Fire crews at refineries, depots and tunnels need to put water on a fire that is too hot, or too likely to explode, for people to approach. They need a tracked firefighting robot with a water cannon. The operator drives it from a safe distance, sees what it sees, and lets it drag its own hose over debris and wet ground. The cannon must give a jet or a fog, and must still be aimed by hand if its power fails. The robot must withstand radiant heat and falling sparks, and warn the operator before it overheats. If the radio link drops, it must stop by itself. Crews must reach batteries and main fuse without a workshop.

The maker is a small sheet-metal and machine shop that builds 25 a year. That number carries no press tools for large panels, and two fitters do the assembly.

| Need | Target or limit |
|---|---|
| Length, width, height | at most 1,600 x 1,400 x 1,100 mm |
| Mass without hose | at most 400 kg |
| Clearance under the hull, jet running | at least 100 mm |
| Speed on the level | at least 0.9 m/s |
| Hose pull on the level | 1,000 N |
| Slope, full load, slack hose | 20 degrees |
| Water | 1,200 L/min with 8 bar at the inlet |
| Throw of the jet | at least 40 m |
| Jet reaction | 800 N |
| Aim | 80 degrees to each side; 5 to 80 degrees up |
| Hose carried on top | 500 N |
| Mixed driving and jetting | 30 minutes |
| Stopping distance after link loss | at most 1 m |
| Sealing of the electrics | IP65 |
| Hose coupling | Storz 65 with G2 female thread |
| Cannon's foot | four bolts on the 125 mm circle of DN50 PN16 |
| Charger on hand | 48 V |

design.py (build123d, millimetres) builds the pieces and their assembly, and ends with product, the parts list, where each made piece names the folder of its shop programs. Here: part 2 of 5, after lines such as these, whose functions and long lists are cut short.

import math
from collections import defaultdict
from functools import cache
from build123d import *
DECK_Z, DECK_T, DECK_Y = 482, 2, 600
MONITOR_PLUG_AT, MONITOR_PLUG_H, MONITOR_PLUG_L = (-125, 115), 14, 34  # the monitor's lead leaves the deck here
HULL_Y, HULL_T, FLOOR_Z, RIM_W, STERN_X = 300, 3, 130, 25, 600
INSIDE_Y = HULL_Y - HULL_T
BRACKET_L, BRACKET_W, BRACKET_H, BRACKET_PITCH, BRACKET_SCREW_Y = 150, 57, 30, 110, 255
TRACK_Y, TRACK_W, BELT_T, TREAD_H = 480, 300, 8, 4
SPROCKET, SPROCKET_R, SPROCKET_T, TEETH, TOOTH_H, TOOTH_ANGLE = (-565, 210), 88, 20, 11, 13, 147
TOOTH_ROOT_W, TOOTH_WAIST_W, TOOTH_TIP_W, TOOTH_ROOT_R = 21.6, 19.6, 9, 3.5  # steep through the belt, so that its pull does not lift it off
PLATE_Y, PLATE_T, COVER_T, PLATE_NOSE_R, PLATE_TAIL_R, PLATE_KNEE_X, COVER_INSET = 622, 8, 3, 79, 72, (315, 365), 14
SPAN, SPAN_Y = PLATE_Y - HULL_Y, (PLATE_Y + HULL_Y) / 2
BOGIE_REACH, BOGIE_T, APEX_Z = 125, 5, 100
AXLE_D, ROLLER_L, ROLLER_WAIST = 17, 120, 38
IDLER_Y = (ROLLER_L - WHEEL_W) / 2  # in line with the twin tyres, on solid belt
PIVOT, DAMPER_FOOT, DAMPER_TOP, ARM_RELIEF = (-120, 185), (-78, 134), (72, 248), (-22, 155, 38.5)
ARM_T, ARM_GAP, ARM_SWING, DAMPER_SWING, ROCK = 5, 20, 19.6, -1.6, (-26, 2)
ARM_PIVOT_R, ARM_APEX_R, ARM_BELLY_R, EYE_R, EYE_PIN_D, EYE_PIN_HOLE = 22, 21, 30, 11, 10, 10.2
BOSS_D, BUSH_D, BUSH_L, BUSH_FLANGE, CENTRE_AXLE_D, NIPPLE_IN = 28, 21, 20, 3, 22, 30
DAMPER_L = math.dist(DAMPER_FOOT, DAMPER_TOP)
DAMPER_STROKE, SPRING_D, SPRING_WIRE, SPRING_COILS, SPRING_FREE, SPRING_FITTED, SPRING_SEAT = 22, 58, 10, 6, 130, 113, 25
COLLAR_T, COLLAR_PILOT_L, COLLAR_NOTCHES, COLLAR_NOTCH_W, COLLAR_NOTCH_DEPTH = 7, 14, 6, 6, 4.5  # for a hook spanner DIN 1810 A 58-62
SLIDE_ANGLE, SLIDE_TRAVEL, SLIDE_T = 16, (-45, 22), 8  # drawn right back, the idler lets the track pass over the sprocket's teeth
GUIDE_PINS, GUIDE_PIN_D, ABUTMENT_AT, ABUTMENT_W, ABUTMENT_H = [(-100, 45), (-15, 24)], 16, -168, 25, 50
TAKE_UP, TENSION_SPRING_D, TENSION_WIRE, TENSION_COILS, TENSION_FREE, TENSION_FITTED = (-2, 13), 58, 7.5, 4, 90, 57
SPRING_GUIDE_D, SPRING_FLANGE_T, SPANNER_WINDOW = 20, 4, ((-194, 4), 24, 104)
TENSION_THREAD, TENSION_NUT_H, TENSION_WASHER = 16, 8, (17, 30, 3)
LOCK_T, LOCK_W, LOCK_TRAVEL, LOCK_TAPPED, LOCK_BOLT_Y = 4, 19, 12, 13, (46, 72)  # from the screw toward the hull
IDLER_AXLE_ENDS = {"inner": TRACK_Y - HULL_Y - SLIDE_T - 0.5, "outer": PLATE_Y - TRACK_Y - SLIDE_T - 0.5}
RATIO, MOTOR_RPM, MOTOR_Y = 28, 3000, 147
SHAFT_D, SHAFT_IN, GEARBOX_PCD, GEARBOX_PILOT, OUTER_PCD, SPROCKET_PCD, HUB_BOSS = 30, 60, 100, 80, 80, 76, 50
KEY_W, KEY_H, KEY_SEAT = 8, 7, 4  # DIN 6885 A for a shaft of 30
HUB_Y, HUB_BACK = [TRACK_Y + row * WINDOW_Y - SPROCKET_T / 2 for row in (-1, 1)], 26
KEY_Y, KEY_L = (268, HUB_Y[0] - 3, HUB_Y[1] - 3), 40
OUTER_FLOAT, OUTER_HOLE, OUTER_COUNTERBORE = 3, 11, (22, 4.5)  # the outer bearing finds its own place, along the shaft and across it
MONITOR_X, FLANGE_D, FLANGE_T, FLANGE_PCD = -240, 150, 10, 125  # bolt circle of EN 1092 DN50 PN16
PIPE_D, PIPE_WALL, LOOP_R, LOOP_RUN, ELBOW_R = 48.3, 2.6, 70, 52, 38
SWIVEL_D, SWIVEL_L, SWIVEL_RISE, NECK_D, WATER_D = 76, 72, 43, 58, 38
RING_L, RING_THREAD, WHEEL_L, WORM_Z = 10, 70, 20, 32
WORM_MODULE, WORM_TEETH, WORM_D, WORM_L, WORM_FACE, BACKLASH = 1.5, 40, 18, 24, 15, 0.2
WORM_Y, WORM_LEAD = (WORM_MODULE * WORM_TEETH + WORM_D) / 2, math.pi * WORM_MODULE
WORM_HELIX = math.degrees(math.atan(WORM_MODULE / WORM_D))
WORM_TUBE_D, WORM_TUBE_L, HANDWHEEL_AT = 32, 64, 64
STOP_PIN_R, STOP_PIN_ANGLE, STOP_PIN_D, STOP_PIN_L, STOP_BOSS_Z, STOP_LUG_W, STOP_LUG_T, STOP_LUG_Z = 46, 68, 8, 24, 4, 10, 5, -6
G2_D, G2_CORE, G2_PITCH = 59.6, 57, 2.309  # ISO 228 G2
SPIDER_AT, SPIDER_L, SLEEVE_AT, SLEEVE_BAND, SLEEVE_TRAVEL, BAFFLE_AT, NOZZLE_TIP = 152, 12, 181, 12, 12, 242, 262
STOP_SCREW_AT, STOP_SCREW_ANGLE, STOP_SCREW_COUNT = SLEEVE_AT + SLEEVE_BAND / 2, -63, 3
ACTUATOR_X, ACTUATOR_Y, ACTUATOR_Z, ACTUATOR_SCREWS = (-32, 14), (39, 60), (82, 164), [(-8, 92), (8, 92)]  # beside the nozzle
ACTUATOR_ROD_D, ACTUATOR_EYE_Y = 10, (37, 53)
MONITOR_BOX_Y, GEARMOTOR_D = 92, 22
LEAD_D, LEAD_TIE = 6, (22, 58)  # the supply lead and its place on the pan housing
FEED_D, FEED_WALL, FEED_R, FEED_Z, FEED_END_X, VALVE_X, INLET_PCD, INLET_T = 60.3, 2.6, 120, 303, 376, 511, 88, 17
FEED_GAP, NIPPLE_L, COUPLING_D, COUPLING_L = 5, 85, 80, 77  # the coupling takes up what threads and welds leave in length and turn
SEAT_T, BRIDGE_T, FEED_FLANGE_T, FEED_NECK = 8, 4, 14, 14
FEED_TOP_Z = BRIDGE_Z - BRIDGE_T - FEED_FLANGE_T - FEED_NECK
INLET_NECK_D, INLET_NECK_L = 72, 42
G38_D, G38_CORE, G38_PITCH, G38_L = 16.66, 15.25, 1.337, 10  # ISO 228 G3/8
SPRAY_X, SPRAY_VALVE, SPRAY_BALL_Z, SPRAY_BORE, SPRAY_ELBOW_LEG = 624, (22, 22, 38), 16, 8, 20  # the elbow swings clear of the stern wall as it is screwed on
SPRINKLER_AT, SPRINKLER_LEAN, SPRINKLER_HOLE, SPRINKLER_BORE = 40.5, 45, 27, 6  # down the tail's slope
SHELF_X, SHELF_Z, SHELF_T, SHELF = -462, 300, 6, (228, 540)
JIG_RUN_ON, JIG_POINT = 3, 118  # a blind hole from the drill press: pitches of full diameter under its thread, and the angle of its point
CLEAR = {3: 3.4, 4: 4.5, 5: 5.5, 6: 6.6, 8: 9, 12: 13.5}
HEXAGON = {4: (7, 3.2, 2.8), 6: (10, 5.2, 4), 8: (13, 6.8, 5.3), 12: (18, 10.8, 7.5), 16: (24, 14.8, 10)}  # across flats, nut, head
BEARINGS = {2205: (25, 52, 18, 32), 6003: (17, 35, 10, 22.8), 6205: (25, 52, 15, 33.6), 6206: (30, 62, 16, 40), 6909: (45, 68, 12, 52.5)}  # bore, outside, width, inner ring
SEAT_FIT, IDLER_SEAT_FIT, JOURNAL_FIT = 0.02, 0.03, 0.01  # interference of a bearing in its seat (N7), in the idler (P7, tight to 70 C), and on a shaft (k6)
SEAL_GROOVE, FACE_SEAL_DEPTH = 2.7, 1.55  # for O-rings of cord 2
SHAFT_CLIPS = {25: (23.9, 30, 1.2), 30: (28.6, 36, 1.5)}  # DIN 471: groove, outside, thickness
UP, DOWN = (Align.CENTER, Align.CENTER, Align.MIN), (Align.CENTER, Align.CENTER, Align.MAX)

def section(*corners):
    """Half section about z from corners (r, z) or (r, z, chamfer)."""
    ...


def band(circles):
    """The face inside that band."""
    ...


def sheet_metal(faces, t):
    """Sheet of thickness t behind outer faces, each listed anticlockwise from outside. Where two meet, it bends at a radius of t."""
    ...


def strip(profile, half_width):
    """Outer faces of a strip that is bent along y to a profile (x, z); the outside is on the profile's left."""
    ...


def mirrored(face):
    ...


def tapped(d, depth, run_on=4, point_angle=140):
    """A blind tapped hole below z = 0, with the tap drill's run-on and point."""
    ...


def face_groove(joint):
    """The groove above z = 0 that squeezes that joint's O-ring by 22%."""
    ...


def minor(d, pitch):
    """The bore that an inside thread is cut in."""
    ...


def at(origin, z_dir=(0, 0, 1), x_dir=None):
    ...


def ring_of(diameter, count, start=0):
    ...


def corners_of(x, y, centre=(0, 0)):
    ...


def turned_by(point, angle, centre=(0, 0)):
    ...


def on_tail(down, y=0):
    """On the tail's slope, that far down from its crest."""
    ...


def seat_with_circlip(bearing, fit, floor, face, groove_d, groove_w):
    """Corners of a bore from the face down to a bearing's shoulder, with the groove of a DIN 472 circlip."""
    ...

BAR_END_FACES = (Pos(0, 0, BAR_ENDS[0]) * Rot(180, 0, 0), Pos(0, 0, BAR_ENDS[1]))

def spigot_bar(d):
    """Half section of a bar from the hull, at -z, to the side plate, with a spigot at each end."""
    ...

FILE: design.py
@cache
def make_arm_core():
    """Fills the gap between the cheeks from boss to boss, under the damper's eye, and so carries the arm's twist and side load."""
    apex = (0, APEX_Z)
    with BuildPart() as part:
        with BuildSketch(Plane.XZ):
            add(band([(*PIVOT, ARM_PIVOT_R), (*apex, ARM_APEX_R), (*DAMPER_FOOT, ARM_BELLY_R)]))
            add(band([(*DAMPER_FOOT, EYE_R + 1.5), ARM_RELIEF]), mode=Mode.SUBTRACT)
            for boss in (PIVOT, apex):
                with Locations(Location(boss, math.degrees(math.atan2(boss[1] - DAMPER_FOOT[1], boss[0] - DAMPER_FOOT[0])))):
                    Circle(BOSS_D / 2 + 0.15, mode=Mode.SUBTRACT)
                    with Locations((BOSS_D - 5, 0)):
                        Rectangle(2 * BOSS_D, 3 * BOSS_D, mode=Mode.SUBTRACT)
        extrude(amount=ARM_GAP / 2, both=True)
    return part.part


def boss_length(room):
    return room - 2 * BUSH_FLANGE - 1


@cache
def make_arm_boss(room):
    """A tube through both cheeks, with a seat for a bush in each end. A nipple fills the room between the bushes with grease."""
    end = boss_length(room) / 2
    half = [(BOSS_D / 2, end, 0.5), (BUSH_D / 2, end, 0.5), (BUSH_D / 2, end - BUSH_L - 2), (10, end - BUSH_L - 2)]
    with BuildPart() as part:
        revolve(section(*half, *[(r, -z, *c) for r, z, *c in reversed(half)]), Axis.Z)
        with Locations(at((BOSS_D / 2, 0, end - NIPPLE_IN), (1, 0, 0))):
            Hole(6 / 2, 8)
    return part.part


@cache
def make_grease_nipple():
    """Its taper thread stands proud of the hole, at z = 0."""
    with BuildPart() as part:
        revolve(section((0, -4), (3, -4, 0.5), (3, 1.5), (2.4, 1.5), (2.4, 7), (3.2, 8.5), (3.2, 9.5), (1.5, 11.5), (0, 11.5)), Axis.Z)
        with Locations((0, 0, 1.5)):
            add(make_nut(4, 7, 3))
    return part.part


@cache
def make_arm_bush():
    """Pressed in 0.04 tight; it runs on the axle with 0.1 of play."""
    bore, seat = AXLE_D / 2 + 0.05, BUSH_D / 2 + 0.02
    with BuildPart() as part:
        revolve(section((bore, -BUSH_L, 0.3), (seat, -BUSH_L, 0.5), (seat, 0), (BOSS_D / 2, 0), (BOSS_D / 2, BUSH_FLANGE, 0.5), (bore, BUSH_FLANGE, 0.5)), Axis.Z)
    return part.part


DAMPER_BODY_L, DAMPER_PISTON_AT, SPRING_PILOT_R = 100, 92, SPRING_D / 2 - SPRING_WIRE - 0.5


def damper_eye():
    with BuildPart() as eye:
        Cylinder(EYE_R, ARM_GAP - 0.9, rotation=(90, 0, 0))
        Box(14, 14, 21, align=UP)
        Cylinder(EYE_PIN_D / 2 + 0.02, ARM_GAP, rotation=(90, 0, 0), mode=Mode.SUBTRACT)
    return eye.part


@cache
def make_damper_body():
    """From its upper eye along z; threaded M32 x 1.5 for the spring's collar."""
    floor = DAMPER_PISTON_AT - 8 - DAMPER_STROKE
    with BuildPart() as part:
        add(damper_eye())
        revolve(section((0, 15), (16, 15), (16, 45), (15, 45), (15, DAMPER_BODY_L), (5.05, DAMPER_BODY_L), (5.05, DAMPER_PISTON_AT), (12, DAMPER_PISTON_AT), (12, floor), (0, floor)), Axis.Z)
    return part.part


@cache
def make_damper_rod():
    """From its lower eye along z, with the spring's seat and the piston."""
    seat, piston = DAMPER_L - SPRING_SEAT - SPRING_FITTED, DAMPER_L - DAMPER_PISTON_AT
    with BuildPart() as part:
        add(damper_eye())
        revolve(section((0, 20), (7, 20), (7, seat - 12), (SPRING_D / 2, seat - 4), (SPRING_D / 2, seat), (SPRING_PILOT_R, seat), (SPRING_PILOT_R, seat + 2), (5, seat + 2), (5, piston), (11.95, piston), (11.95, piston + 8), (0, piston + 8)), Axis.Z)
    return part.part


def collar_blank():
    return section((16, -COLLAR_T), (SPRING_D / 2, -COLLAR_T, 0.5), (SPRING_D / 2, 0), (SPRING_PILOT_R, 0), (SPRING_PILOT_R, COLLAR_PILOT_L, 0.5), (16, COLLAR_PILOT_L))


COLLAR_NOTCH_R, COLLAR_SCREW = SPRING_D / 2 - COLLAR_NOTCH_DEPTH + COLLAR_NOTCH_W / 2, at((0, SPRING_D / 2, -COLLAR_T / 2), (0, 1, 0))


@cache
def make_spring_collar():
    """It has 7 of thread in mesh before it meets the free spring. A hook spanner winds it down, and a set screw locks it."""
    with BuildPart() as part:
        revolve(collar_blank(), Axis.Z)
        with BuildSketch():
            with PolarLocations(COLLAR_NOTCH_R + COLLAR_NOTCH_W / 2, COLLAR_NOTCHES):
                SlotCenterToCenter(COLLAR_NOTCH_W, COLLAR_NOTCH_W)
        extrude(amount=-COLLAR_T, mode=Mode.SUBTRACT)
        with Locations(COLLAR_SCREW):
            Hole(4 / 2, 15)
    return part.part


@cache
def make_spring(outside, wire, length):
    with BuildPart() as part:
        Cylinder(outside / 2, length, align=UP)
        Hole(outside / 2 - wire)
    return part.part


# ---------------------------------------------------------------- tensioner


@cache
def make_idler_axle():
    """z points outward from the middle of the track, where the tension screw runs through it. Its ends stop short, so that the plates clamp the bearings."""
    shoulder, (inner, outer) = IDLER_Y - BEARINGS[6205][2] / 2, (reach - 0.3 for reach in IDLER_AXLE_ENDS.values())
    with BuildPart() as part:
        revolve(section((0, -inner), (12.5, -inner, 0.5), (12.5, -shoulder), (16, -shoulder, 0.5), (16, shoulder, 0.5), (12.5, shoulder), (12.5, outer, 0.5), (0, outer)), Axis.Z)
        with Locations(Pos(0, 0, outer), Pos(0, 0, -inner) * Rot(180, 0, 0)):
            add(tapped(8, 20), mode=Mode.SUBTRACT)
        Cylinder(TENSION_THREAD / 2, 40, rotation=(0, 90, 0), mode=Mode.SUBTRACT)
    return part.part


@cache
def make_slide_plate(side):
    """Holds one end of the idler's axle, and slides on two pins. Its nose passes over the abutment."""
    travel, edge = SLIDE_TRAVEL[1] - SLIDE_TRAVEL[0], 17
    front, rear = slots = [(x - sum(SLIDE_TRAVEL) / 2, z) for x, z in GUIDE_PINS]
    with BuildPart() as part:
        with BuildSketch(Plane.XZ):
            add(band([(*front, edge), (front[0] + travel / 2, front[1], edge), (rear[0] + travel / 2, rear[1], edge), (0, 0, 22)]))
            with Locations(front):
                SlotCenterToCenter(travel, 2 * edge)
            with Locations(*slots):
                SlotCenterToCenter(travel - 0.3, GUIDE_PIN_D + 0.3, mode=Mode.SUBTRACT)
        extrude(amount=SLIDE_T, dir=(0, side, 0))
        with Locations(at((0, side * SLIDE_T, 0), (0, side, 0))):
            CounterSinkHole(CLEAR[8] / 2, 2.24 * 8 / 2, SLIDE_T, 90)
    return part.part


@cache
def make_guide_pin():
    with BuildPart() as part:
        revolve(section((4, 0), (GUIDE_PIN_D / 2, 0, 0.3), (GUIDE_PIN_D / 2, 12, 1), (4, 12)), Axis.Z)
    return part.part


LOCK_BOLTS = [at((0, ABUTMENT_H / 2, TRACK_Y - SPAN_Y - y), (0, 1, 0)) for y in LOCK_BOLT_Y]


@cache
def make_abutment():
    """The bar that the tensioner's spring pushes from; the spring's sleeve slides through it. The screw's lock is bolted under it, at +y."""
    with BuildPart() as part:
        Box(ABUTMENT_W, ABUTMENT_H, SPAN)
        revolve(spigot_bar(AXLE_D), Axis.Z)
        with Locations(*BAR_END_FACES):
            add(tapped(8, 20), mode=Mode.SUBTRACT)
        with Locations((0, 0, TRACK_Y - SPAN_Y)):
            Cylinder(SPRING_GUIDE_D / 2, ABUTMENT_W, rotation=(0, 90, 0), mode=Mode.SUBTRACT)
        with Locations(*LOCK_BOLTS):
            add(tapped(6, LOCK_TAPPED, JIG_RUN_ON, JIG_POINT), mode=Mode.SUBTRACT)
    return part.part


@cache
def make_screw_lock(side):
    """About the tension screw's axis, in the abutment's middle. Its flange lies beside a flat of the screw's head, over all the take-up; it slides aside on its slots for the spanner."""
    rear, flat, low = -ABUTMENT_W / 2 - 1, HEXAGON[TENSION_THREAD][0] / 2 + 0.3, -ABUTMENT_H / 2 - LOCK_T
    front, edge, heel, toe = rear - LOCK_W, ABUTMENT_W / 2 - 1, LOCK_BOLT_Y[0] - LOCK_TRAVEL - 8, LOCK_BOLT_Y[1] + 10
    foot = [(x, y, low) for x, y in ((front, flat), (front, heel), (-edge, heel + 25), (-edge, toe), (edge, toe), (edge, heel), (rear, heel), (rear, flat))]
    flange = [(front, flat, low), (rear, flat, low), (rear, flat, 9), (front, flat, 9)]
    with BuildPart() as part:
        add(sheet_metal([face if side < 0 else mirrored(face) for face in (foot, flange)], LOCK_T))
        with BuildSketch(Plane.XY.offset(low)):
            with Locations(*[(0, -side * (y - LOCK_TRAVEL / 2)) for y in LOCK_BOLT_Y]):
                SlotOverall(LOCK_TRAVEL + 6, CLEAR[6], rotation=90)
        extrude(amount=LOCK_T, mode=Mode.SUBTRACT)
    return part.part


SPRING_SLEEVE_SEAT = TAKE_UP[1] + ABUTMENT_W + TENSION_FITTED
SPRING_SLEEVE_L = SPRING_SLEEVE_SEAT + SPRING_FLANGE_T


@cache
def make_spring_sleeve():
    """The tension screw turns in it, with its head at z = 0. Its flange seats the spring, and its shoulder meets the abutment when the track pulls hard."""
    guide, body, shoulder = SPRING_GUIDE_D / 2 - 0.1, TENSION_SPRING_D / 2 - TENSION_WIRE - 1, TAKE_UP[1] + ABUTMENT_W - TAKE_UP[0]
    bore, play, flange = TENSION_THREAD / 2 + 0.25, 0.2, [(TENSION_SPRING_D / 2, SPRING_SLEEVE_SEAT), (TENSION_SPRING_D / 2, SPRING_SLEEVE_L, 0.5)]
    with BuildPart() as part:
        revolve(section((bore, play), (guide, play, 0.5), (guide, shoulder), (body, shoulder, 0.5), (body, SPRING_SLEEVE_SEAT), *flange, (bore, SPRING_SLEEVE_L)), Axis.Z)
    return part.part


# ---------------------------------------------------------------- track drive


@cache
def make_sprocket():
    """Its teeth stand in the track's windows; the belt lies on the circle between them."""
    flank = [(-2, TOOTH_ROOT_W / 2), (BELT_T, TOOTH_WAIST_W / 2), (TOOTH_H, TOOTH_TIP_W / 2)]
    with BuildPart() as part:
        with BuildSketch() as sketch:
            Circle(SPROCKET_R)
            with PolarLocations(SPROCKET_R, TEETH):
                Polygon(*[(x, -y) for x, y in flank], *reversed(flank), align=None)
            fillet([v for v in sketch.vertices() if abs(math.hypot(v.X, v.Y) - SPROCKET_R) < 0.01], TOOTH_ROOT_R)
            fillet([v for v in sketch.vertices() if math.hypot(v.X, v.Y) > SPROCKET_R + BELT_T], 3)
        extrude(amount=SPROCKET_T)
        Hole(HUB_BOSS / 2)
        with Locations(*ring_of(SPROCKET_PCD, 6, 30)):
            Hole(CLEAR[8] / 2)
    return part.part


def keyway(bore, width, top):
    with BuildSketch() as sketch:
        with Locations((bore / 4, 0)):
            Rectangle(top - bore / 4, width, align=(Align.MIN, Align.CENTER))
    return sketch.sketch


KEYWAY_TOP, HUB_FLANGE, HUB_SCREW_AT = SHAFT_D / 2 + KEY_H - KEY_SEAT + 0.3, 10, -18


@cache
def make_sprocket_hub():
    """The sprocket sits on its pilot, at z = 0; a set screw bears on the key."""
    bore, boss = SHAFT_D / 2 + 0.01, HUB_BOSS / 2
    with BuildPart() as part:
        revolve(section((bore, -HUB_BACK, 0.5), (boss, -HUB_BACK, 1), (boss, -HUB_FLANGE), (48, -HUB_FLANGE, 0.5), (48, 0, 0.5), (boss - 0.05, 0), (boss - 0.05, SPROCKET_T, 1), (bore, SPROCKET_T, 0.5)), Axis.Z)
        extrude(keyway(SHAFT_D, KEY_W, KEYWAY_TOP), amount=HUB_BACK, both=True, mode=Mode.SUBTRACT)
        with Locations(*ring_of(SPROCKET_PCD, 6, 30)):
            Hole(8 / 2)
        with Locations(at((boss, 0, HUB_SCREW_AT), (1, 0, 0))):
            Hole(6 / 2, 10)
    return part.part


OUTER_BEARING_Y, INNER_BEARING_Y = PLATE_Y - 3 - OUTER_FLOAT - BEARINGS[2205][2], HULL_Y + 14
CLIP_Y = {"inner": INNER_BEARING_Y - 0.1 - SHAFT_CLIPS[30][2], "hub": HUB_Y[1] + SPROCKET_T + 0.1, "outer": OUTER_BEARING_Y + BEARINGS[2205][2] + 0.1}


def clip_groove(d, z, r):
    """Corners of the groove for a shaft's circlip that starts at z, in a land of radius r."""
    floor, _, t = SHAFT_CLIPS[d]
    return [(r, z - 0.05), (floor / 2, z - 0.05), (floor / 2, z + t + 0.05), (r, z + t + 0.05)]


@cache
def make_drive_shaft():
    """z is the distance from the robot's middle. Keys: gearbox, inner hub, outer hub. The 6206 stands between a circlip and the collar, the hubs and their spacer between the collar and a circlip."""
    r, start, collar, end = SHAFT_D / 2, INSIDE_Y - SHAFT_IN, INNER_BEARING_Y + BEARINGS[6206][2], PLATE_Y - 2
    inner, outer = ((BEARINGS[number][0] + JOURNAL_FIT) / 2 for number in (6206, 2205))
    inboard = [(0, start), (r, start, 1), *clip_groove(30, CLIP_Y["inner"], r), (inner, INNER_BEARING_Y + 1), (inner, collar), (18, collar, 0.5)]
    outboard = [(18, HUB_Y[0] - HUB_BACK, 0.5), (r, HUB_Y[0] - HUB_BACK), *clip_groove(30, CLIP_Y["hub"], r), (r, OUTER_BEARING_Y, 1), (outer, OUTER_BEARING_Y)]
    with BuildPart() as part:
        revolve(section(*inboard, *outboard, *clip_groove(25, CLIP_Y["outer"], outer), (outer, end, 0.5), (0, end)), Axis.Z)
        with BuildSketch(Plane.YZ.offset(r - KEY_SEAT)):
            with Locations(*[(0, y) for y in KEY_Y]):
                SlotOverall(KEY_L, KEY_W, rotation=90)
        extrude(amount=KEY_SEAT, mode=Mode.SUBTRACT)
    return part.part


@cache
def make_key(length, width, height):
    with BuildPart() as part:
        with BuildSketch(Plane.YZ):
            SlotOverall(length, width, rotation=90)
        extrude(amount=height)
    return part.part


@cache
def make_inner_housing():
    """On the hull wall at z = 0: a recess for the gearbox's pilot, a seat for the lip seal and one for the 6206 bearing, which locates the shaft."""
    floor = INNER_BEARING_Y - HULL_Y
    end = floor + BEARINGS[6206][2] + 6
    seat = [(r, -z, *c) for r, z, *c in seat_with_circlip(6206, SEAT_FIT, -floor, -end, 65, 2.15)[:0:-1]]
    with BuildPart() as part:
        revolve(section((GEARBOX_PILOT / 2 + 0.02, 0, 0.5), (62, 0, 0.5), (62, 10, 1), (38, 10), (38, end, 1), *seat, (26, floor, 0.5), (26, 3.5), (GEARBOX_PILOT / 2 + 0.02, 3.5)), Axis.Z)
        add(face_groove("Housing"), mode=Mode.SUBTRACT)
        with Locations(*ring_of(GEARBOX_PCD, 4, 45)):
            Hole(CLEAR[8] / 2)
    return part.part


@cache
def make_outer_housing():
    """On the side plate at z = 0. A self-aligning 2205 bearing floats in it; its screws are tightened last, where the shaft has put it."""
    depth, bore = PLATE_Y - OUTER_BEARING_Y, BEARINGS[2205][1] / 2 + 0.015
    floor = depth - BEARINGS[2205][2] - OUTER_FLOAT
    with BuildPart() as part:
        revolve(section((23, 0, 0.5), (50, 0, 0.5), (50, depth, 1), (bore, depth, 0.5), (bore, floor), (23, floor)), Axis.Z)
        with Locations(*ring_of(OUTER_PCD, 4)):
            Hole(8 / 2)
    return part.part


@cache
def make_lip_seal():
    with BuildPart() as part:
        revolve(section((26, 0), (26, 7), (23, 7), (23, 2), (18, 2), (17, 6), (15, 6), (15, 0)), Axis.Z)
    return part.part


GEARBOX_INPUT_Z, GEARBOX_INPUT_X, MOTOR_L, BRAKE_L, ENCODER_L = MOTOR_Y - INSIDE_Y, 80, 180, 50, 25


@cache
def make_gearbox_case():
    """Its output face at z = 0; the motor's flange looks along x."""
    with BuildPart() as part:
        revolve(section((0, -205), (52, -205, 4), (52, -95), (57.5, -95, 2), (57.5, 0), (GEARBOX_PILOT / 2, 0), (GEARBOX_PILOT / 2, 6, 0.5), (22.6, 6), (22.6, -110), (0, -110)), Axis.Z)
        with BuildSketch(Plane.YZ.offset(GEARBOX_INPUT_X)):
            with Locations((0, GEARBOX_INPUT_Z)):
                Circle(45)
        extrude(amount=-GEARBOX_INPUT_X)
        with BuildSketch(Plane.YZ.offset(GEARBOX_INPUT_X)):
            with Locations((0, GEARBOX_INPUT_Z)):
                RectangleRounded(110, 110, 8)
        extrude(amount=-14)
        with Locations(at((GEARBOX_INPUT_X, 0, GEARBOX_INPUT_Z), (1, 0, 0), (0, 1, 0))):
            CounterBoreHole(39.5, 40, 5, 5.5)
            Hole(20.1, 100)
            with Locations(*corners_of(90, 90)):
                Hole(8 / 2, 14)
        with Locations(*ring_of(GEARBOX_PCD, 4, 45)):
            Hole(8 / 2, 20)
        revolve(section((0, -131), (22.6, -131), (22.6, -90.1), (40.2, -90.1), (40.2, -69.9), (0, -69.9)), Axis.Z, mode=Mode.SUBTRACT)
        with Locations(at((GEARBOX_INPUT_X - 52, 0, GEARBOX_INPUT_Z), (1, 0, 0))):
            Cylinder(26.2, 8.2, mode=Mode.SUBTRACT)
    return part.part

@cache
def make_gearbox_output():
    """The hollow output shaft, with the last planet carrier behind it."""
    with BuildPart() as part:
        revolve(section((0, -129.8), (22.5, -129.8), (22.5, -90), (40, -90), (40, -70), (22.5, -70), (22.5, 5), (SHAFT_D / 2 + 0.01, 5, 0.5), (SHAFT_D / 2 + 0.01, -SHAFT_IN - 3), (0, -SHAFT_IN - 3)), Axis.Z)
        extrude(Pos(0, 0, 5) * keyway(SHAFT_D, KEY_W, KEYWAY_TOP), amount=-SHAFT_IN - 5, mode=Mode.SUBTRACT)
    return part.part


@cache
def make_gearbox_input():
    """The input shaft, from the motor's flange at z = 0 down to the bevel pinion."""
    with BuildPart() as part:
        revolve(section((0, -99), (20, -99), (20, -56), (26, -56), (26, -48), (20, -48), (20, -7), (9.51, -7, 0.5), (9.51, -44), (0, -44)), Axis.Z)
        extrude(Pos(0, 0, -7) * keyway(19, 6, 12.3), amount=-37, mode=Mode.SUBTRACT)
    return part.part


@cache
def make_motor_stator():
    """Its flange at z = 0, the case along z, plugs on top."""
    with BuildPart() as part:
        with BuildSketch():
            RectangleRounded(110, 110, 8)
        extrude(amount=12)
        with BuildSketch() as case:
            Rectangle(108, 108)
            chamfer(case.vertices(), 34)
        extrude(amount=MOTOR_L)
        Cylinder(40 - 0.02, 4, align=DOWN)
        with Locations((0, 54, MOTOR_L - 22)):
            Box(36, 36, 30)
        with Locations(*corners_of(90, 90)):
            Hole(CLEAR[8] / 2)
        revolve(section((0, -4), (9.6, -4), (9.6, 25), (30.8, 25), (30.8, MOTOR_L - 25), (9.6, MOTOR_L - 25), (9.6, MOTOR_L), (0, MOTOR_L)), Axis.Z, mode=Mode.SUBTRACT)
    return part.part


@cache
def make_motor_rotor():
    tail = MOTOR_L + BRAKE_L + 12
    with BuildPart() as part:
        revolve(section((0, -42), (9.5, -42, 0.5), (9.5, 25.5), (30, 25.5), (30, MOTOR_L - 25.5), (9.5, MOTOR_L - 25.5), (9.5, tail), (0, tail)), Axis.Z)
        with Locations((9, 0, -25)):
            Box(6, 6, 28)
    return part.part


@cache
def make_motor_brake():
    with BuildPart() as part:
        revolve(section((9.7, 0), (48, 0), (48, BRAKE_L, 3), (9.7, BRAKE_L)), Axis.Z)
    return part.part


@cache
def make_motor_encoder():
    with BuildPart() as part:
        revolve(section((9.7, 0), (30, 0), (30, ENCODER_L, 3), (0, ENCODER_L), (0, 14), (9.7, 14)), Axis.Z)
    return part.part


# ---------------------------------------------------------------- feed pipe


@cache
def make_feed_pipe():
    """From under the monitor down and back to the valve."""
    with BuildPart() as part:
        with BuildLine(Plane.XZ):
            FilletPolyline((MONITOR_X, FEED_TOP_Z), (MONITOR_X, FEED_Z), (FEED_END_X, FEED_Z), radius=FEED_R)
        with BuildSketch(Plane((MONITOR_X, 0, FEED_TOP_Z))):
            Circle(FEED_D / 2)
            Circle(FEED_D / 2 - FEED_WALL, mode=Mode.SUBTRACT)
        sweep()
    return part.part


SPIGOT_D, BRIDGE_SCREWS = 56, ring_of(FLANGE_PCD, 2, 45)


@cache
def make_feed_flange():
    """Takes the monitor's four bolts, and its spigot in the bore."""
    end = -FEED_FLANGE_T - FEED_NECK
    with BuildPart() as part:
        revolve(section((SPIGOT_D / 2, 0, 1), (FLANGE_D / 2, 0, 1), (FLANGE_D / 2, -FEED_FLANGE_T, 1), (FEED_D / 2, -FEED_FLANGE_T), (FEED_D / 2, end), (SPIGOT_D / 2, end)), Axis.Z)
        with Locations(*ring_of(FLANGE_PCD, 4)):
            Hole(12 / 2)
        with Locations(*BRIDGE_SCREWS):
            Hole(6 / 2)
    return part.part


def g2_end(end, way, length=20):
    """Corners of a male G2 thread with its relief, from the shoulder's side to its end."""
    return [(27.8, end - way * (length + 5)), (27.8, end - way * length), (G2_D / 2, end - way * length), (G2_D / 2, end, 1.7)]


@cache
def make_feed_nipple():
    """A plain tail for the coupling, and a G2 thread for the valve."""
    tail = NIPPLE_L - 40
    with BuildPart() as part:
        revolve(section((FEED_D / 2 - FEED_WALL, 0), (FEED_D / 2, 0, 0.5), (FEED_D / 2, tail), (33, tail + 3), (33, NIPPLE_L - 25), *g2_end(NIPPLE_L, 1), (25, NIPPLE_L, 0.5), (25, tail + 5)), Axis.Z)
    return part.part


@cache
def make_pipe_coupling():
    """Along z; two screws on top draw it shut on both pipe ends."""
    with BuildPart() as part:
        Cylinder(COUPLING_D / 2, COUPLING_L)
        with Locations((0, COUPLING_D / 2 + 6)):
            with GridLocations(30, 0, 2, 1):
                Cylinder(9, COUPLING_L - 6)
            with Locations((0, 2, -20), (0, 2, 20)):
                Cylinder(4, 60, rotation=(0, 90, 0))
        Hole(FEED_D / 2)
    return part.part


INLET_END, SPRAY_PORT = INLET_NECK_L + 25, at((0, INLET_NECK_D / 2, SPRAY_X - STERN_X + HULL_T), (0, 1, 0))


def inlet_blank():
    end = -INLET_T - 24
    with BuildPart() as part:
        revolve(section((25, end, 0.5), *reversed(g2_end(end, -1, 19)), (56, -INLET_T, 1), (56, 0, 0.5), (INLET_NECK_D / 2, 0), (INLET_NECK_D / 2, INLET_NECK_L, 1), *g2_end(INLET_END, 1), (25, INLET_END, 0.5)), Axis.Z)
    return part.part


@cache
def make_inlet():
    """Passes the stern wall at z = 0, with a G2 thread for the valve inside and one for the coupling outside. Its screw holes are blind; the G3/8 port on its neck feeds the cooling spray."""
    with BuildPart() as part:
        add(inlet_blank())
        add(face_groove("Inlet"), rotation=(180, 0, 0), mode=Mode.SUBTRACT)
        with Locations(*ring_of(INLET_PCD, 4, 45)):
            add(tapped(6, 10.5, JIG_RUN_ON, JIG_POINT), mode=Mode.SUBTRACT)
        with Locations(SPRAY_PORT):
            Hole(G38_D / 2, 20)
    return part.part


@cache
def make_spray_valve_body():
    """Its male thread lies below z = 0. Two pins stop the lever."""
    with BuildPart() as part:
        Box(*SPRAY_VALVE, align=UP)
        chamfer(part.edges().filter_by(Axis.Z), 2)
        Cylinder(G38_D / 2, G38_L, align=DOWN)
        Hole(SPRAY_BORE / 2)
        with Locations((0, 0, SPRAY_VALVE[2])):
            Hole(G38_D / 2, G38_L)
        with Locations(at((0, 0, SPRAY_BALL_Z), (0, -1, 0), (1, 0, 0))):
            Sphere(7.05, mode=Mode.SUBTRACT)
            Cylinder(2.55, SPRAY_VALVE[1], align=UP, mode=Mode.SUBTRACT)
            with Locations((-5.5, 7, SPRAY_VALVE[1] / 2), (7, -5.5, SPRAY_VALVE[1] / 2)):
                Cylinder(1.5, 4, align=UP)
    return part.part


@cache
def make_spray_valve_ball():
    """With its stem along z, and its lever along the bore."""
    neck = SPRAY_VALVE[1] / 2 + 1
    with BuildPart() as part:
        Sphere(7)
        Cylinder(2.5, neck, align=UP)
        Cylinder(SPRAY_BORE / 2, 20, rotation=(90, 0, 0), mode=Mode.SUBTRACT)
        with BuildSketch(Plane.XY.offset(neck)):
            SlotCenterPoint((0, 14), (0, 0), 8)
        extrude(amount=2.5)
    return part.part


SPRINKLER_HOLE_AT = on_tail(SPRINKLER_AT).position
SPRAY_VALVE_Z = FEED_Z + INLET_NECK_D / 2 + 1
SPRAY_ELBOW_Z = SPRINKLER_HOLE_AT.Z - (SPRINKLER_HOLE_AT.X - SPRAY_X) / math.tan(math.radians(SPRINKLER_LEAN))
SPRAY_RISER_L = round(SPRAY_ELBOW_Z - SPRAY_ELBOW_LEG - SPRAY_VALVE_Z - SPRAY_VALVE[2] + 2 * G38_L)
SPRAY_ELBOW_ENDS = [Rot(0, angle, 0) * Pos(0, 0, SPRAY_ELBOW_LEG) for angle in (180, SPRINKLER_LEAN)]


@cache
def make_spray_elbow():
    with BuildPart() as part:
        Sphere(10)
        with Locations(*SPRAY_ELBOW_ENDS):
            Cylinder(10, SPRAY_ELBOW_LEG, align=DOWN)
            Cylinder(11.5, 6, align=DOWN)
        with Locations(*SPRAY_ELBOW_ENDS):
            CounterBoreHole(6, G38_D / 2, G38_L, SPRAY_ELBOW_LEG + 3)
    return part.part


@cache
def make_sprinkler():
    """An open head, with its thread below z = 0: the jet from its bore strikes a slotted deflector, which throws it forward over deck, mast and monitor."""
    frame_z, frame_r, deflector_r = 26, 15.5, 15
    with BuildPart() as part:
        revolve(section((0, -G38_L), (G38_D / 2, -G38_L, 1), (G38_D / 2, 0), (8, 0), (8, 7), (6, 14), (0, 14)), Axis.Z)
        add(make_nut(SPRINKLER_BORE, 19, 7))
        with Locations((0, 0, frame_z)):
            Torus(frame_r, 2.5, rotation=(90, 0, 0))
            Cylinder(SPRINKLER_BORE / 2, frame_z + G38_L, align=DOWN, mode=Mode.SUBTRACT)
        with BuildSketch(Plane.XY.offset(frame_z + frame_r + 1.5)):
            Circle(deflector_r)
            with PolarLocations(deflector_r, 12, 15):
                Rectangle(12, 1.5, mode=Mode.SUBTRACT)
        extrude(amount=1.5)
    return part.part


@cache
def make_hose_coupling():
    """Storz 65, its lugs 81 apart, with a G2 female thread."""
    with BuildPart() as part:
        revolve(section((G2_D / 2, 0), (36, 0, 2), (36, 24), (57.5, 28), (57.5, 46, 2), (48.5, 46), (48.5, 38), (25, 38), (25, 20), (G2_D / 2, 20)), Axis.Z)
        with Locations((0, 0, 38)), PolarLocations(81 / 2 + 4, 2):
            Box(8, 22, 20, align=UP)
    return part.part


VALVE_HALF, VALVE_SEAT = STERN_X - HULL_T - INLET_T - 5 - VALVE_X, VALVE_X - FEED_END_X - FEED_GAP - NIPPLE_L


@cache
def make_valve_body():
    """Water runs along x; the actuator stands on top."""
    with BuildPart() as part:
        Cylinder(37, 2 * VALVE_HALF, rotation=(0, 90, 0))
        Sphere(45)
        Cylinder(16, 65, align=UP)
        with Locations((-10, 0, 62)):
            Box(110, 78, 72, align=UP)
        fillet(part.edges().filter_by(Axis.Z).filter_by(lambda e: e.center().Z > 80), 12)
        Cylinder(25, 2 * VALVE_HALF, rotation=(0, 90, 0), mode=Mode.SUBTRACT)
        with Locations(at((VALVE_HALF, 0, 0), (1, 0, 0)), at((-VALVE_HALF, 0, 0), (-1, 0, 0))):
            Hole(G2_D / 2, VALVE_HALF - VALVE_SEAT)
        Sphere(39.05, mode=Mode.SUBTRACT)
        Cylinder(7.05, 80, align=UP, mode=Mode.SUBTRACT)
    return part.part


@cache
def make_valve_ball():
    with BuildPart() as part:
        Sphere(39)
        Cylinder(7, 79.5, align=UP)
        Cylinder(25, 80, rotation=(0, 90, 0), mode=Mode.SUBTRACT)
    return part.part


def monitor_holes():
    with BuildSketch() as sketch:
        Circle(NECK_D / 2)
        with Locations(*ring_of(FLANGE_PCD, 4)):
            Circle(CLEAR[12] / 2)
        with Locations(*BRIDGE_SCREWS):
            Circle(CLEAR[6] / 2)
    return sketch.sketch


@cache
def make_monitor_bridge():
    """Leads the jet's reaction into the hull's side walls."""
    with BuildPart() as part:
        add(sheet_metal(strip([(-96, -34), (-96, 0), (96, 0), (96, -34)], SHELF[1] / 2), BRIDGE_T))
        extrude(monitor_holes(), amount=-BRIDGE_T, mode=Mode.SUBTRACT)
        with Locations(*corners_of(BRACKET_PITCH, 2 * BRACKET_SCREW_Y)):
            Hole(8 / 2)
    return part.part


@cache
def make_monitor_seat():
    """Raises the bridge to the underside of the deck."""
    with BuildPart() as part:
        Cylinder(FLANGE_D / 2 + 5, SEAT_T, align=UP)
        extrude(monitor_holes(), amount=SEAT_T, mode=Mode.SUBTRACT)
        with Locations((0, 0, SEAT_T)), Locations(*BRIDGE_SCREWS):
            CounterSinkHole(CLEAR[6] / 2, 2.24 * 6 / 2, SEAT_T, 90)
    return part.part


# ---------------------------------------------------------------- monitor
# Both swivels share their pieces. Along z from the retaining ring: bearing, worm wheel, bearing, circlip, O-ring.

SWIVEL_WHEEL_Z = RING_L + BEARINGS[6909][2]
SWIVEL_CLIP_Z = SWIVEL_WHEEL_Z + WHEEL_L + BEARINGS[6909][2]
SWIVEL_LAND, SWIVEL_SEAL_Z, SEAL_BORE, SWIVEL_SHOULDER = (58, 65.5), 62, 44, 64
RING_HEAD, RING_THREAD_END, RING_PINS, WHEEL_KEY = 3, 8.5, ring_of(64, 4, 45), (16, 5, 3)
RING_PIN_D, RING_PIN_DEPTH = 3, 2.5  # holes for the pin spanner
WHEEL_KEY_R, INNER_RING_R = BEARINGS[6909][0] / 2 - 1.9, 26
SPIGOT_SEAL_Z = -SWIVEL_RISE - DECK_T - SEAT_T - BRIDGE_T - 7


def seal_groove(r, z, play=0.05, depth=1.6):
    """Corners of the groove for an O-ring of cord 2 that runs in a bore of radius r; a depth of 1.6 squeezes it by a fifth."""
    return [(r - play, z - SEAL_GROOVE / 2), (r - depth, z - SEAL_GROOVE / 2), (r - depth, z + SEAL_GROOVE / 2), (r - play, z + SEAL_GROOVE / 2)]


@cache
def make_spindle(pan):
    """The inner half of a swivel. The pan spindle ends in a spigot under the flange, the tilt spindle in a weld neck."""
    seat, neck, bore, land, (step, tip) = BEARINGS[6909][0] / 2, NECK_D / 2, WATER_D / 2, SEAL_BORE / 2 - 0.1, SWIVEL_LAND
    if pan:
        foot, end = -SWIVEL_RISE + FLANGE_T, SPIGOT_SEAL_Z - 6
        tail = [(bore, end + 14), (25, end), (SPIGOT_D / 2 - 0.05, end, 1), *seal_groove(SPIGOT_D / 2, SPIGOT_SEAL_Z), (SPIGOT_D / 2 - 0.05, foot), (neck, foot)]
    else:
        end = ELBOW_R - (LOOP_R + LOOP_RUN - SWIVEL_L)
        tail = [(bore, end + 6), (PIPE_D / 2 - PIPE_WALL, end), (PIPE_D / 2, end), (PIPE_D / 2, end + 3), (neck, STOP_LUG_Z)]
    groove = [(seat, SWIVEL_CLIP_Z), (21.25, SWIVEL_CLIP_Z), (21.25, SWIVEL_CLIP_Z + 1.85), (seat, SWIVEL_CLIP_Z + 1.85), (seat, step - 0.6)]
    with BuildPart() as part:
        revolve(section(*tail, (neck, RING_L - 2), (INNER_RING_R, RING_L - 2), (INNER_RING_R, RING_L), (seat, RING_L), *groove, (land, step), *seal_groove(SEAL_BORE / 2, SWIVEL_SEAL_Z, 0.1), (land, tip, 0.5), (bore, tip, 0.5)), Axis.Z)
        with Locations((WHEEL_KEY_R, 0, WORM_Z)):
            add(make_key(*WHEEL_KEY), mode=Mode.SUBTRACT)
    return part.part


STOP_PIN = turned_by((STOP_PIN_R, 0), STOP_PIN_ANGLE)
STOP_ANGLE = math.degrees(math.asin((STOP_PIN_D + STOP_LUG_W) / 2 / STOP_PIN_R))  # from the pin to a lug that it touches


@cache
def make_stop_lug():
    """On a spindle's neck. The housing's pin meets it at one end of the range, by motor or by handwheel."""
    with BuildPart() as part:
        with BuildSketch() as sketch:
            Rectangle(STOP_PIN_R + 4, STOP_LUG_W, align=(Align.MIN, Align.CENTER))
            fillet(sketch.vertices().group_by(Axis.X)[-1], 2)
            Circle(NECK_D / 2, mode=Mode.SUBTRACT)
        extrude(amount=STOP_LUG_T)
    return part.part


@cache
def make_monitor_flange():
    with BuildPart() as part:
        revolve(section((SPIGOT_D / 2, 0, 0.5), (FLANGE_D / 2, 0, 0.5), (FLANGE_D / 2, FLANGE_T, 1), (SPIGOT_D / 2, FLANGE_T, 0.5)), Axis.Z)
        add(face_groove("Flange"), mode=Mode.SUBTRACT)
        with Locations(*ring_of(FLANGE_PCD, 4)):
            Hole(13 / 2)
    return part.part


def housing_blank(stock=0):
    """Barrel, worm tube and stop boss of a swivel housing; stock lengthens the ends that are faced."""
    foot, neck = RING_HEAD - stock, [(NECK_D / 2, SWIVEL_SHOULDER), (NECK_D / 2, SWIVEL_SHOULDER + 2), (PIPE_D / 2 + 1, SWIVEL_L)]
    with BuildPart() as part:
        revolve(section((0, foot), (SWIVEL_D / 2, foot), (SWIVEL_D / 2, SWIVEL_SHOULDER, 3), *neck, *[(PIPE_D / 2 + 1, SWIVEL_L + stock)] * bool(stock), (0, SWIVEL_L + stock)), Axis.Z)
        with Locations((0, WORM_Y, WORM_Z)):
            Cylinder(WORM_TUBE_D / 2, WORM_TUBE_L + 2 * stock, rotation=(0, 90, 90))
        fillet(part.edges(Select.NEW) + part.edges().filter_by(GeomType.CIRCLE).filter_by(lambda e: e.radius == NECK_D / 2).sort_by(Axis.Z)[:1], 1)
        with BuildSketch(Plane.XY.offset(STOP_BOSS_Z)):
            SlotCenterPoint(turned_by((STOP_PIN_R - STOP_PIN_D, 0), STOP_PIN_ANGLE), STOP_PIN, 2 * STOP_PIN_D)
        extrude(amount=WORM_Z - STOP_BOSS_Z)
    return part.part


SWIVEL_SEAT, RING_CORE = BEARINGS[6909][1] - SEAT_FIT, minor(RING_THREAD, 1)
WORM_BORE, WORM_BUSH_IN, WORM_BUSH_HEAD = 23, 10, 8
BUSH_THREAD, BUSH_THREAD_L, BUSH_TAPPED, BUSH_CORE_L = 25, 6.2, 7, 7.5
STOP_PIN_Z = STOP_LUG_Z - 2
STOP_HOLE_DEPTH = STOP_PIN_Z + STOP_PIN_L - STOP_BOSS_Z + 1


def housing_bore(stock=0):
    """Thread, bearing seats, room for the circlip and seal bore; stock: what is left on seats and seal bore until the turret is welded."""
    seat, seal, pipe, (start, end) = SWIVEL_SEAT / 2 - stock, SEAL_BORE / 2 - stock, PIPE_D / 2 - PIPE_WALL, (z + 0.5 for z in SWIVEL_LAND)
    mouth = [(0, RING_HEAD), (RING_THREAD / 2, RING_HEAD), (RING_THREAD / 2, RING_THREAD_END), (RING_CORE / 2, RING_THREAD_END), (RING_CORE / 2, RING_L - 0.2), (seat, RING_L + 0.3 + stock)]
    return section(*mouth, (seat, SWIVEL_CLIP_Z), (31, SWIVEL_CLIP_Z), (31, start), (seal, start, 0.8 + stock), (seal, end), (pipe, end), (pipe, SWIVEL_L), (0, SWIVEL_L))


@cache
def make_swivel_housing():
    with BuildPart() as part:
        add(housing_blank())
        revolve(housing_bore(), Axis.Z, mode=Mode.SUBTRACT)
        with Locations(*[at((end * WORM_TUBE_L / 2, WORM_Y, WORM_Z), (end, 0, 0)) for end in (-1, 1)]):
            CounterBoreHole(WORM_BORE / 2, BUSH_THREAD / 2, BUSH_TAPPED, WORM_TUBE_L / 2 + 1)
            Hole((BUSH_THREAD - 1) / 2, BUSH_CORE_L)
        with Locations((*STOP_PIN, STOP_BOSS_Z)):
            Hole(STOP_PIN_D / 2, STOP_HOLE_DEPTH)
    return part.part


@cache
def make_retaining_ring():
    """Screws into the housing, M70 x 1, by a pin spanner, and holds the bearings against the water's thrust with 0.15 of end play."""
    bore, nose, relief, crest = NECK_D / 2 + 0.3, RING_L - 0.15, RING_THREAD / 2 - 0.8, RING_THREAD_END - 0.2
    with BuildPart() as part:
        revolve(section((bore, 0, 0.5), (SWIVEL_D / 2, 0, 0.5), (SWIVEL_D / 2, RING_HEAD), (relief, RING_HEAD), (relief, RING_HEAD + 1.5), (RING_THREAD / 2, RING_HEAD + 1.5), (RING_THREAD / 2, crest, 0.7), (33.8, crest), (33.8, nose), (bore, nose, 0.5)), Axis.Z)
        with Locations(*RING_PINS):
            Hole(RING_PIN_D / 2, RING_PIN_DEPTH)
    return part.part


def involute_teeth():
    """Cross section of the worm wheel, with a tooth on x."""
    pitch = WORM_MODULE * WORM_TEETH / 2
    base, root, tip = pitch * math.cos(math.radians(20)), pitch - 1.25 * WORM_MODULE, pitch + 1.5 * WORM_MODULE
    unrolled = lambda r: math.sqrt((r / base) ** 2 - 1) - math.acos(base / r) if r > base else 0
    half = lambda r: math.degrees((WORM_LEAD / 2 - BACKLASH) / 2 / pitch + unrolled(pitch) - unrolled(r))
    with BuildSketch() as sketch:
        with BuildLine():
            for angle in range(0, 360, 360 // WORM_TEETH):
                up, down = ([turned_by((r, 0), angle + hand * half(r)) for r in (root, pitch, tip)] for hand in (-1, 1))
                ThreePointArc(*up)
                Line(up[2], down[2])
                ThreePointArc(*reversed(down))
                Line(down[0], turned_by(up[0], 360 / WORM_TEETH))
        make_face()
    return sketch.sketch


WHEEL_BORE, WHEEL_KEYWAY_TOP = BEARINGS[6909][0] + 0.08, WHEEL_KEY_R + WHEEL_KEY[2] + 0.2


@cache
def make_worm_wheel():
    """Its throat wraps the worm, so that they touch along a line."""
    twist = math.degrees(WORM_FACE * math.tan(math.radians(WORM_HELIX)) / (WORM_MODULE * WORM_TEETH / 2))
    with BuildPart() as part:
        add(Solid.extrude_linear_with_rotation((Pos(0, 0, -WORM_FACE / 2) * Rot(0, 0, -twist / 2) * involute_teeth()).face(), (0, 0, 0), (0, 0, WORM_FACE), twist))
        Torus(WORM_Y, WORM_D / 2 - WORM_MODULE, mode=Mode.SUBTRACT)
        Cylinder(INNER_RING_R, WHEEL_L)
        Hole(WHEEL_BORE / 2)
        extrude(keyway(WHEEL_BORE, WHEEL_KEY[1], WHEEL_KEYWAY_TOP), amount=WHEEL_L, both=True, mode=Mode.SUBTRACT)
    return part.part


WORM_ROOT, WORM_TIP = WORM_D / 2 - 1.25 * WORM_MODULE, WORM_D / 2 + WORM_MODULE
WORM_GROOVE_FOOT = WORM_LEAD / 2 - 2.5 * WORM_MODULE * math.tan(math.radians(20))
WORM_WASHER = (8.05, 14, 1.2)  # bore, outside, thickness
WORM_SHOULDER, WORM_ENDS, WORM_SLOT, WORM_FLAT = WORM_TUBE_L / 2 - WORM_BUSH_IN - WORM_WASHER[2] - 0.15, (-WORM_TUBE_L / 2, HANDWHEEL_AT + 18), (3, 6), (3.3, 14)


def worm_blank(stock=0):
    """stock: what is left on the journals for grinding."""
    journal = 4 + stock
    relief = [(WORM_WASHER[1] / 2, WORM_L / 2), (WORM_WASHER[1] / 2, WORM_SHOULDER), (journal, WORM_SHOULDER)]
    return section((0, WORM_ENDS[0]), (journal, WORM_ENDS[0], 0.3 + stock), *[(r, -z) for r, z in reversed(relief)], (WORM_TIP, -WORM_L / 2), (WORM_TIP, WORM_L / 2), *relief, (journal, WORM_ENDS[1], 0.5 + stock), (0, WORM_ENDS[1]))


@cache
def make_worm():
    """One start, right-handed. The motor's tang enters the slot in one end; the handwheel sits on the flat at the other."""
    mouth = WORM_GROOVE_FOOT / 2 + (WORM_TIP + 0.2 - WORM_ROOT) * math.tan(math.radians(20))
    groove = section((WORM_ROOT, -WORM_GROOVE_FOOT / 2), (WORM_TIP + 0.2, -mouth), (WORM_TIP + 0.2, mouth), (WORM_ROOT, WORM_GROOVE_FOOT / 2))
    turn = Solid.sweep(groove.face(), Wire([Edge.make_helix(WORM_LEAD, WORM_LEAD, WORM_D / 2)]), is_frenet=True)
    with BuildPart() as part:
        revolve(worm_blank(), Axis.Z)
        for k in range(-4, 4):
            add(Pos(0, 0, k * WORM_LEAD) * turn, mode=Mode.SUBTRACT)
        with Locations((0, 0, WORM_ENDS[0])):
            Box(10, WORM_SLOT[0], WORM_SLOT[1], align=UP, mode=Mode.SUBTRACT)
        with Locations((WORM_FLAT[0] + 1, 0, WORM_ENDS[1])):
            Box(2, 10, WORM_FLAT[1], align=DOWN, mode=Mode.SUBTRACT)
    return part.part


WORM_BUSH_AF = 27


def worm_bush_blank(radius):
    pilot, relief = WORM_BORE / 2 - 0.02, BUSH_THREAD / 2 - 0.8
    outside = [(pilot, -WORM_BUSH_IN, 0.3), (pilot, -BUSH_THREAD_L), (BUSH_THREAD / 2, 1 - BUSH_THREAD_L), (BUSH_THREAD / 2, -1.5), (relief, -1.5), (relief, 0), (radius, 0), (radius, WORM_BUSH_HEAD)]
    return section((4.03, -WORM_BUSH_IN, 0.3), *outside, (6, WORM_BUSH_HEAD), (6, 2.2), (5.5, 2.2), (5.5, 0.5), (4.03, 0.5))


@cache
def make_worm_bush():
    """Screws into the worm tube, M25 x 1, where its nose centres it in the through bore, and takes the worm's thrust; the gearmotor's nose screws into its head, M12 x 1."""
    with BuildPart() as part:
        revolve(worm_bush_blank(16), Axis.Z)
        with BuildSketch():
            RegularPolygon(WORM_BUSH_AF / 2, 6, major_radius=False)
        extrude(amount=WORM_BUSH_IN, both=True, mode=Mode.INTERSECT)
    return part.part


@cache
def make_gearmotor_case():
    with BuildPart() as part:
        revolve(section((3.05, -5), (6, -5), (6, 0), (GEARMOTOR_D / 2, 0, 0.5), (GEARMOTOR_D / 2, 76), (GEARMOTOR_D / 2 + 2, 80), (GEARMOTOR_D / 2 + 2, 84, 0.5), (0, 84), (0, 12), (3.05, 12)), Axis.Z)
    return part.part


@cache
def make_gearmotor_shaft():
    tang = -(WORM_TUBE_L / 2 + WORM_BUSH_HEAD + WORM_ENDS[0]) + 0.5
    with BuildPart() as part:
        with Locations((0, 0, tang)):
            Cylinder(3, 11.5 - tang, align=UP)
            Box(5.2, WORM_SLOT[0] - 0.1, WORM_SLOT[1], align=DOWN)
    return part.part


HANDWHEEL_R, HANDWHEEL_RIM_Z, HANDWHEEL_SCREW_Z = 33, 14, 8


@cache
def make_handwheel():
    with BuildPart() as part:
        Cylinder(10, 18, align=UP)
        with Locations((0, 0, HANDWHEEL_RIM_Z)):
            Torus(HANDWHEEL_R, 5)
            with PolarLocations(20, 3, 30):
                Box(24, 11, 5)
            with Locations((0, -HANDWHEEL_R)):
                Cylinder(6.5, 12)
                Hole(6 / 2)
        Hole(4.01)
        with Locations(at((10, 0, HANDWHEEL_SCREW_Z), (1, 0, 0))):
            Hole(4 / 2, 8)
    return part.part


@cache
def make_handwheel_grip():
    with BuildPart() as part:
        revolve(section((0, -10), (3, -10), (3, 0), (5, 0), (5.5, 12), (8, 36), (8, 50, 3), (0, 50)), Axis.Z)
    return part.part


@cache
def make_waterway(angle, run=0):
    """Starts along z and bends toward y. The riser turns to the right; the loop leads forward and back to the tilt housing."""
    with BuildPart() as part:
        with BuildLine(Plane.YZ):
            JernArc((0, 0), (0, 1), LOOP_R, -angle)
            if run:
                PolarLine((LOOP_R, LOOP_R), run, 0)
        with BuildSketch():
            Circle(PIPE_D / 2)
            Circle(PIPE_D / 2 - PIPE_WALL, mode=Mode.SUBTRACT)
        sweep()
    return part.part


# The nozzle's pieces are drawn along the jet, z from the tilt axis; y runs along that axis.


@cache
def make_nozzle_elbow():
    with BuildPart() as part:
        with BuildSketch(Plane.XY.offset(ELBOW_R)):
            Circle(PIPE_D / 2)
            Circle(PIPE_D / 2 - PIPE_WALL, mode=Mode.SUBTRACT)
        revolve(axis=Axis((0, ELBOW_R, ELBOW_R), (1, 0, 0)), revolution_arc=90)
    return part.part


OUTLET_SHOULDER, OUTLET_END = 52, 75


@cache
def make_outlet():
    """The monitor's G2 outlet."""
    bore = PIPE_D / 2 - PIPE_WALL
    with BuildPart() as part:
        revolve(section((bore, ELBOW_R), (PIPE_D / 2, ELBOW_R), (PIPE_D / 2, 44), (34, 47), (34, OUTLET_SHOULDER), *g2_end(OUTLET_END, 1, 18), (bore, OUTLET_END, 0.5)), Axis.Z)
    return part.part


NOZZLE_NOSE, NOZZLE_SEAL_AT, NOZZLE_SEAL_DEPTH, NOZZLE_WAIST, SLEEVE_BAND_D = 56, 223, 1.7, 67, 76
NOZZLE_SHOULDER, NOZZLE_COLLAR, NOZZLE_RING = SLEEVE_AT - SLEEVE_TRAVEL - 0.5, (86, 100), (130, 136)


def nozzle_body_blank():
    nose, waist, groove, play = NOZZLE_NOSE / 2, NOZZLE_WAIST / 2, (STOP_SCREW_AT - SLEEVE_TRAVEL - 3, STOP_SCREW_AT + 3), 0.08
    outside = [(40, OUTLET_SHOULDER, 2), (40, NOZZLE_COLLAR[0]), (42, NOZZLE_COLLAR[0], 0.5), (42, NOZZLE_COLLAR[1], 1.5), (waist, NOZZLE_COLLAR[1])]
    outside += [(waist, NOZZLE_RING[0]), (waist + 3, NOZZLE_RING[0]), (waist + 3, NOZZLE_RING[1], 1), (waist, NOZZLE_RING[1]), (waist, NOZZLE_SHOULDER, 0.5), (nose - play, NOZZLE_SHOULDER)]
    outside += [(nose - play, groove[0]), (25, groove[0]), (25, groove[1]), (nose - play, groove[1]), *seal_groove(nose, NOZZLE_SEAL_AT, play, NOZZLE_SEAL_DEPTH), (nose - play, 247, 0.8)]
    inside = [(25.5, 247), (21, 238), (21, SPIDER_AT + SPIDER_L), (24, SPIDER_AT + SPIDER_L), (24, OUTLET_END + 5, 1), (G2_CORE / 2, OUTLET_END + 5), (G2_CORE / 2, OUTLET_END + 1), (G2_D / 2, OUTLET_END + 1), (G2_D / 2, OUTLET_SHOULDER)]
    return section(*outside, *inside)


@cache
def make_nozzle_body():
    """G2 inside at the rear, and two flats, for the spanner and the actuator. The sleeve slides on its nose, over the groove of the stop screws and a greased O-ring."""
    with BuildPart() as part:
        revolve(nozzle_body_blank(), Axis.Z)
        with Locations((0, 0, SPIDER_AT + SPIDER_L / 2)):
            Cylinder(8 / 2, NOZZLE_WAIST, rotation=(90, 0, 0), mode=Mode.SUBTRACT)
        with Locations((0, 0, ACTUATOR_Z[0] - 1)), PolarLocations(0, 2), Locations((0, ACTUATOR_Y[0])):
            Box(60, 10, 30, align=(Align.CENTER, Align.MIN, Align.MIN), mode=Mode.SUBTRACT)
        with Locations(*[at((x, ACTUATOR_Y[0], z), (0, 1, 0)) for x, z in ACTUATOR_SCREWS]):
            add(tapped(6, 10.5, JIG_RUN_ON, JIG_POINT), mode=Mode.SUBTRACT)
    return part.part


STOP_SCREWS = [at((x, y, STOP_SCREW_AT), (x, y, 0)) for x, y in ring_of(SLEEVE_BAND_D, STOP_SCREW_COUNT, STOP_SCREW_ANGLE)]
ROD_SCREW = at((0, ACTUATOR_EYE_Y[0], STOP_SCREW_AT), (0, 1, 0))


@cache
def make_nozzle_sleeve():
    """Forward, as drawn, its rim turns the baffle's sheet of water into a jet; drawn back it lets a fog of 120 degrees pass."""
    bore, band_r, band_end = NOZZLE_NOSE / 2, SLEEVE_BAND_D / 2, SLEEVE_AT + SLEEVE_BAND
    with BuildPart() as part:
        revolve(section((bore, SLEEVE_AT, 1), (band_r, SLEEVE_AT, 1), (band_r, band_end, 1), (35, band_end), (35, NOZZLE_TIP - 8), (36.5, NOZZLE_TIP - 8), (36.5, NOZZLE_TIP, 1), (33, NOZZLE_TIP), (33, 252), (bore, 242)), Axis.Z)
        with Locations(ROD_SCREW):
            Box(30, 30, 5, align=UP, mode=Mode.SUBTRACT)
        with Locations(*STOP_SCREWS, ROD_SCREW):
            Hole(6 / 2, 12)
    return part.part


ACTUATOR_ROD_Y = sum(ACTUATOR_EYE_Y) / 2


@cache
def make_actuator_case():
    """The motor lies beside the screw; two screws hold it on the nozzle's flat."""
    size = [high - low for low, high in (ACTUATOR_X, ACTUATOR_Y, ACTUATOR_Z)]
    with BuildPart() as part:
        with Locations((ACTUATOR_X[0], ACTUATOR_Y[0], ACTUATOR_Z[0])):
            Box(*size, align=Align.MIN)
        fillet(part.edges().filter_by(Axis.Z).group_by(Axis.X)[0], 9)
        with Locations((0, ACTUATOR_ROD_Y, ACTUATOR_Z[1])):
            Hole(ACTUATOR_ROD_D / 2 + 0.05, 55)
        with Locations(*[at((x, ACTUATOR_Y[1], z), (0, 1, 0)) for x, z in ACTUATOR_SCREWS]):
            Hole(CLEAR[6] / 2)
    return part.part


@cache
def make_actuator_rod():
    with BuildPart() as part:
        with Locations((0, ACTUATOR_ROD_Y, STOP_SCREW_AT)):
            Cylinder(ACTUATOR_ROD_D / 2, 62, align=DOWN)
        with Locations(ROD_SCREW):
            Cylinder(7, ACTUATOR_EYE_Y[1] - ACTUATOR_EYE_Y[0], align=UP)
            Hole(CLEAR[6] / 2)
    return part.part


SPIDER_WINDOW = (7, 21, 4)  # hub radius, rim radius, vane


def spider_windows():
    hub, rim, vane = SPIDER_WINDOW
    with BuildSketch() as sketch:
        Circle(rim)
        Circle(hub, mode=Mode.SUBTRACT)
        with PolarLocations(rim / 2 + 1, 3):
            Rectangle(rim + 2, vane, mode=Mode.SUBTRACT)
        fillet(sketch.vertices(), 3.2)
    return sketch.sketch


@cache
def make_spider():
    """Straightens the stream, and holds the baffle's stem in the middle of it."""
    with BuildPart() as part:
        revolve(section((CLEAR[6] / 2, 0), (23.95, 0, 0.5), (23.95, SPIDER_L, 0.5), (CLEAR[6] / 2, SPIDER_L)), Axis.Z)
        extrude(spider_windows(), amount=SPIDER_L, mode=Mode.SUBTRACT)
    return part.part


BAFFLE_FACE = NOZZLE_TIP - 2


@cache
def make_baffle():
    """Its cone leaves 750 mm2 to the body's lip, which pass 1,200 L/min with 8 bar at the inlet."""
    with BuildPart() as part:
        revolve(section((CLEAR[6] / 2, BAFFLE_AT), (7, BAFFLE_AT), (27, BAFFLE_AT + 20 * math.tan(math.radians(30))), (27, BAFFLE_FACE, 1), (5.5, BAFFLE_FACE), (5.5, BAFFLE_FACE - 7), (CLEAR[6] / 2, BAFFLE_FACE - 7)), Axis.Z)
    return part.part


U_BOLT_R, MONITOR_BOX = PIPE_D / 2 + 2, (64, 90, 22)


@cache
def make_monitor_box():
    """Driver of the two gearmotors and the nozzle's actuator, with a whip aerial; it lies on the pipe at z = 0."""
    with BuildPart() as part:
        Box(*MONITOR_BOX, align=UP)
        fillet(part.edges().filter_by(Axis.Z), 6)
        with Locations((0, -12)), GridLocations(2 * U_BOLT_R, 0, 2, 1):
            Hole(CLEAR[4] / 2)
        with Locations((-MONITOR_BOX[0] / 2, -14, 12)):
            Cylinder(1.5, 30, rotation=(0, -90, 0), align=UP)
    return part.part


@cache
def make_monitor_plug():
    """A socket in the deck with its angled plug, whose lead leaves along x."""
    with BuildPart() as part:
        add(make_panel_part(16, 8, (11, 0), (11, MONITOR_PLUG_H + 11, 3), (0, MONITOR_PLUG_H + 11)))
        with Locations(at((0, 0, MONITOR_PLUG_H), (1, 0, 0))):
            Cylinder(9, MONITOR_PLUG_L, align=UP)
    return part.part


@cache
def make_cable_tie():
    """Round the pan housing and the supply lead."""
    loop = lambda grow: band([(0, 0, SWIVEL_D / 2 + grow), (*LEAD_TIE, LEAD_D / 2 + grow)])
    with BuildPart() as part:
        extrude(loop(1.2) - loop(0), amount=4.8)
    return part.part
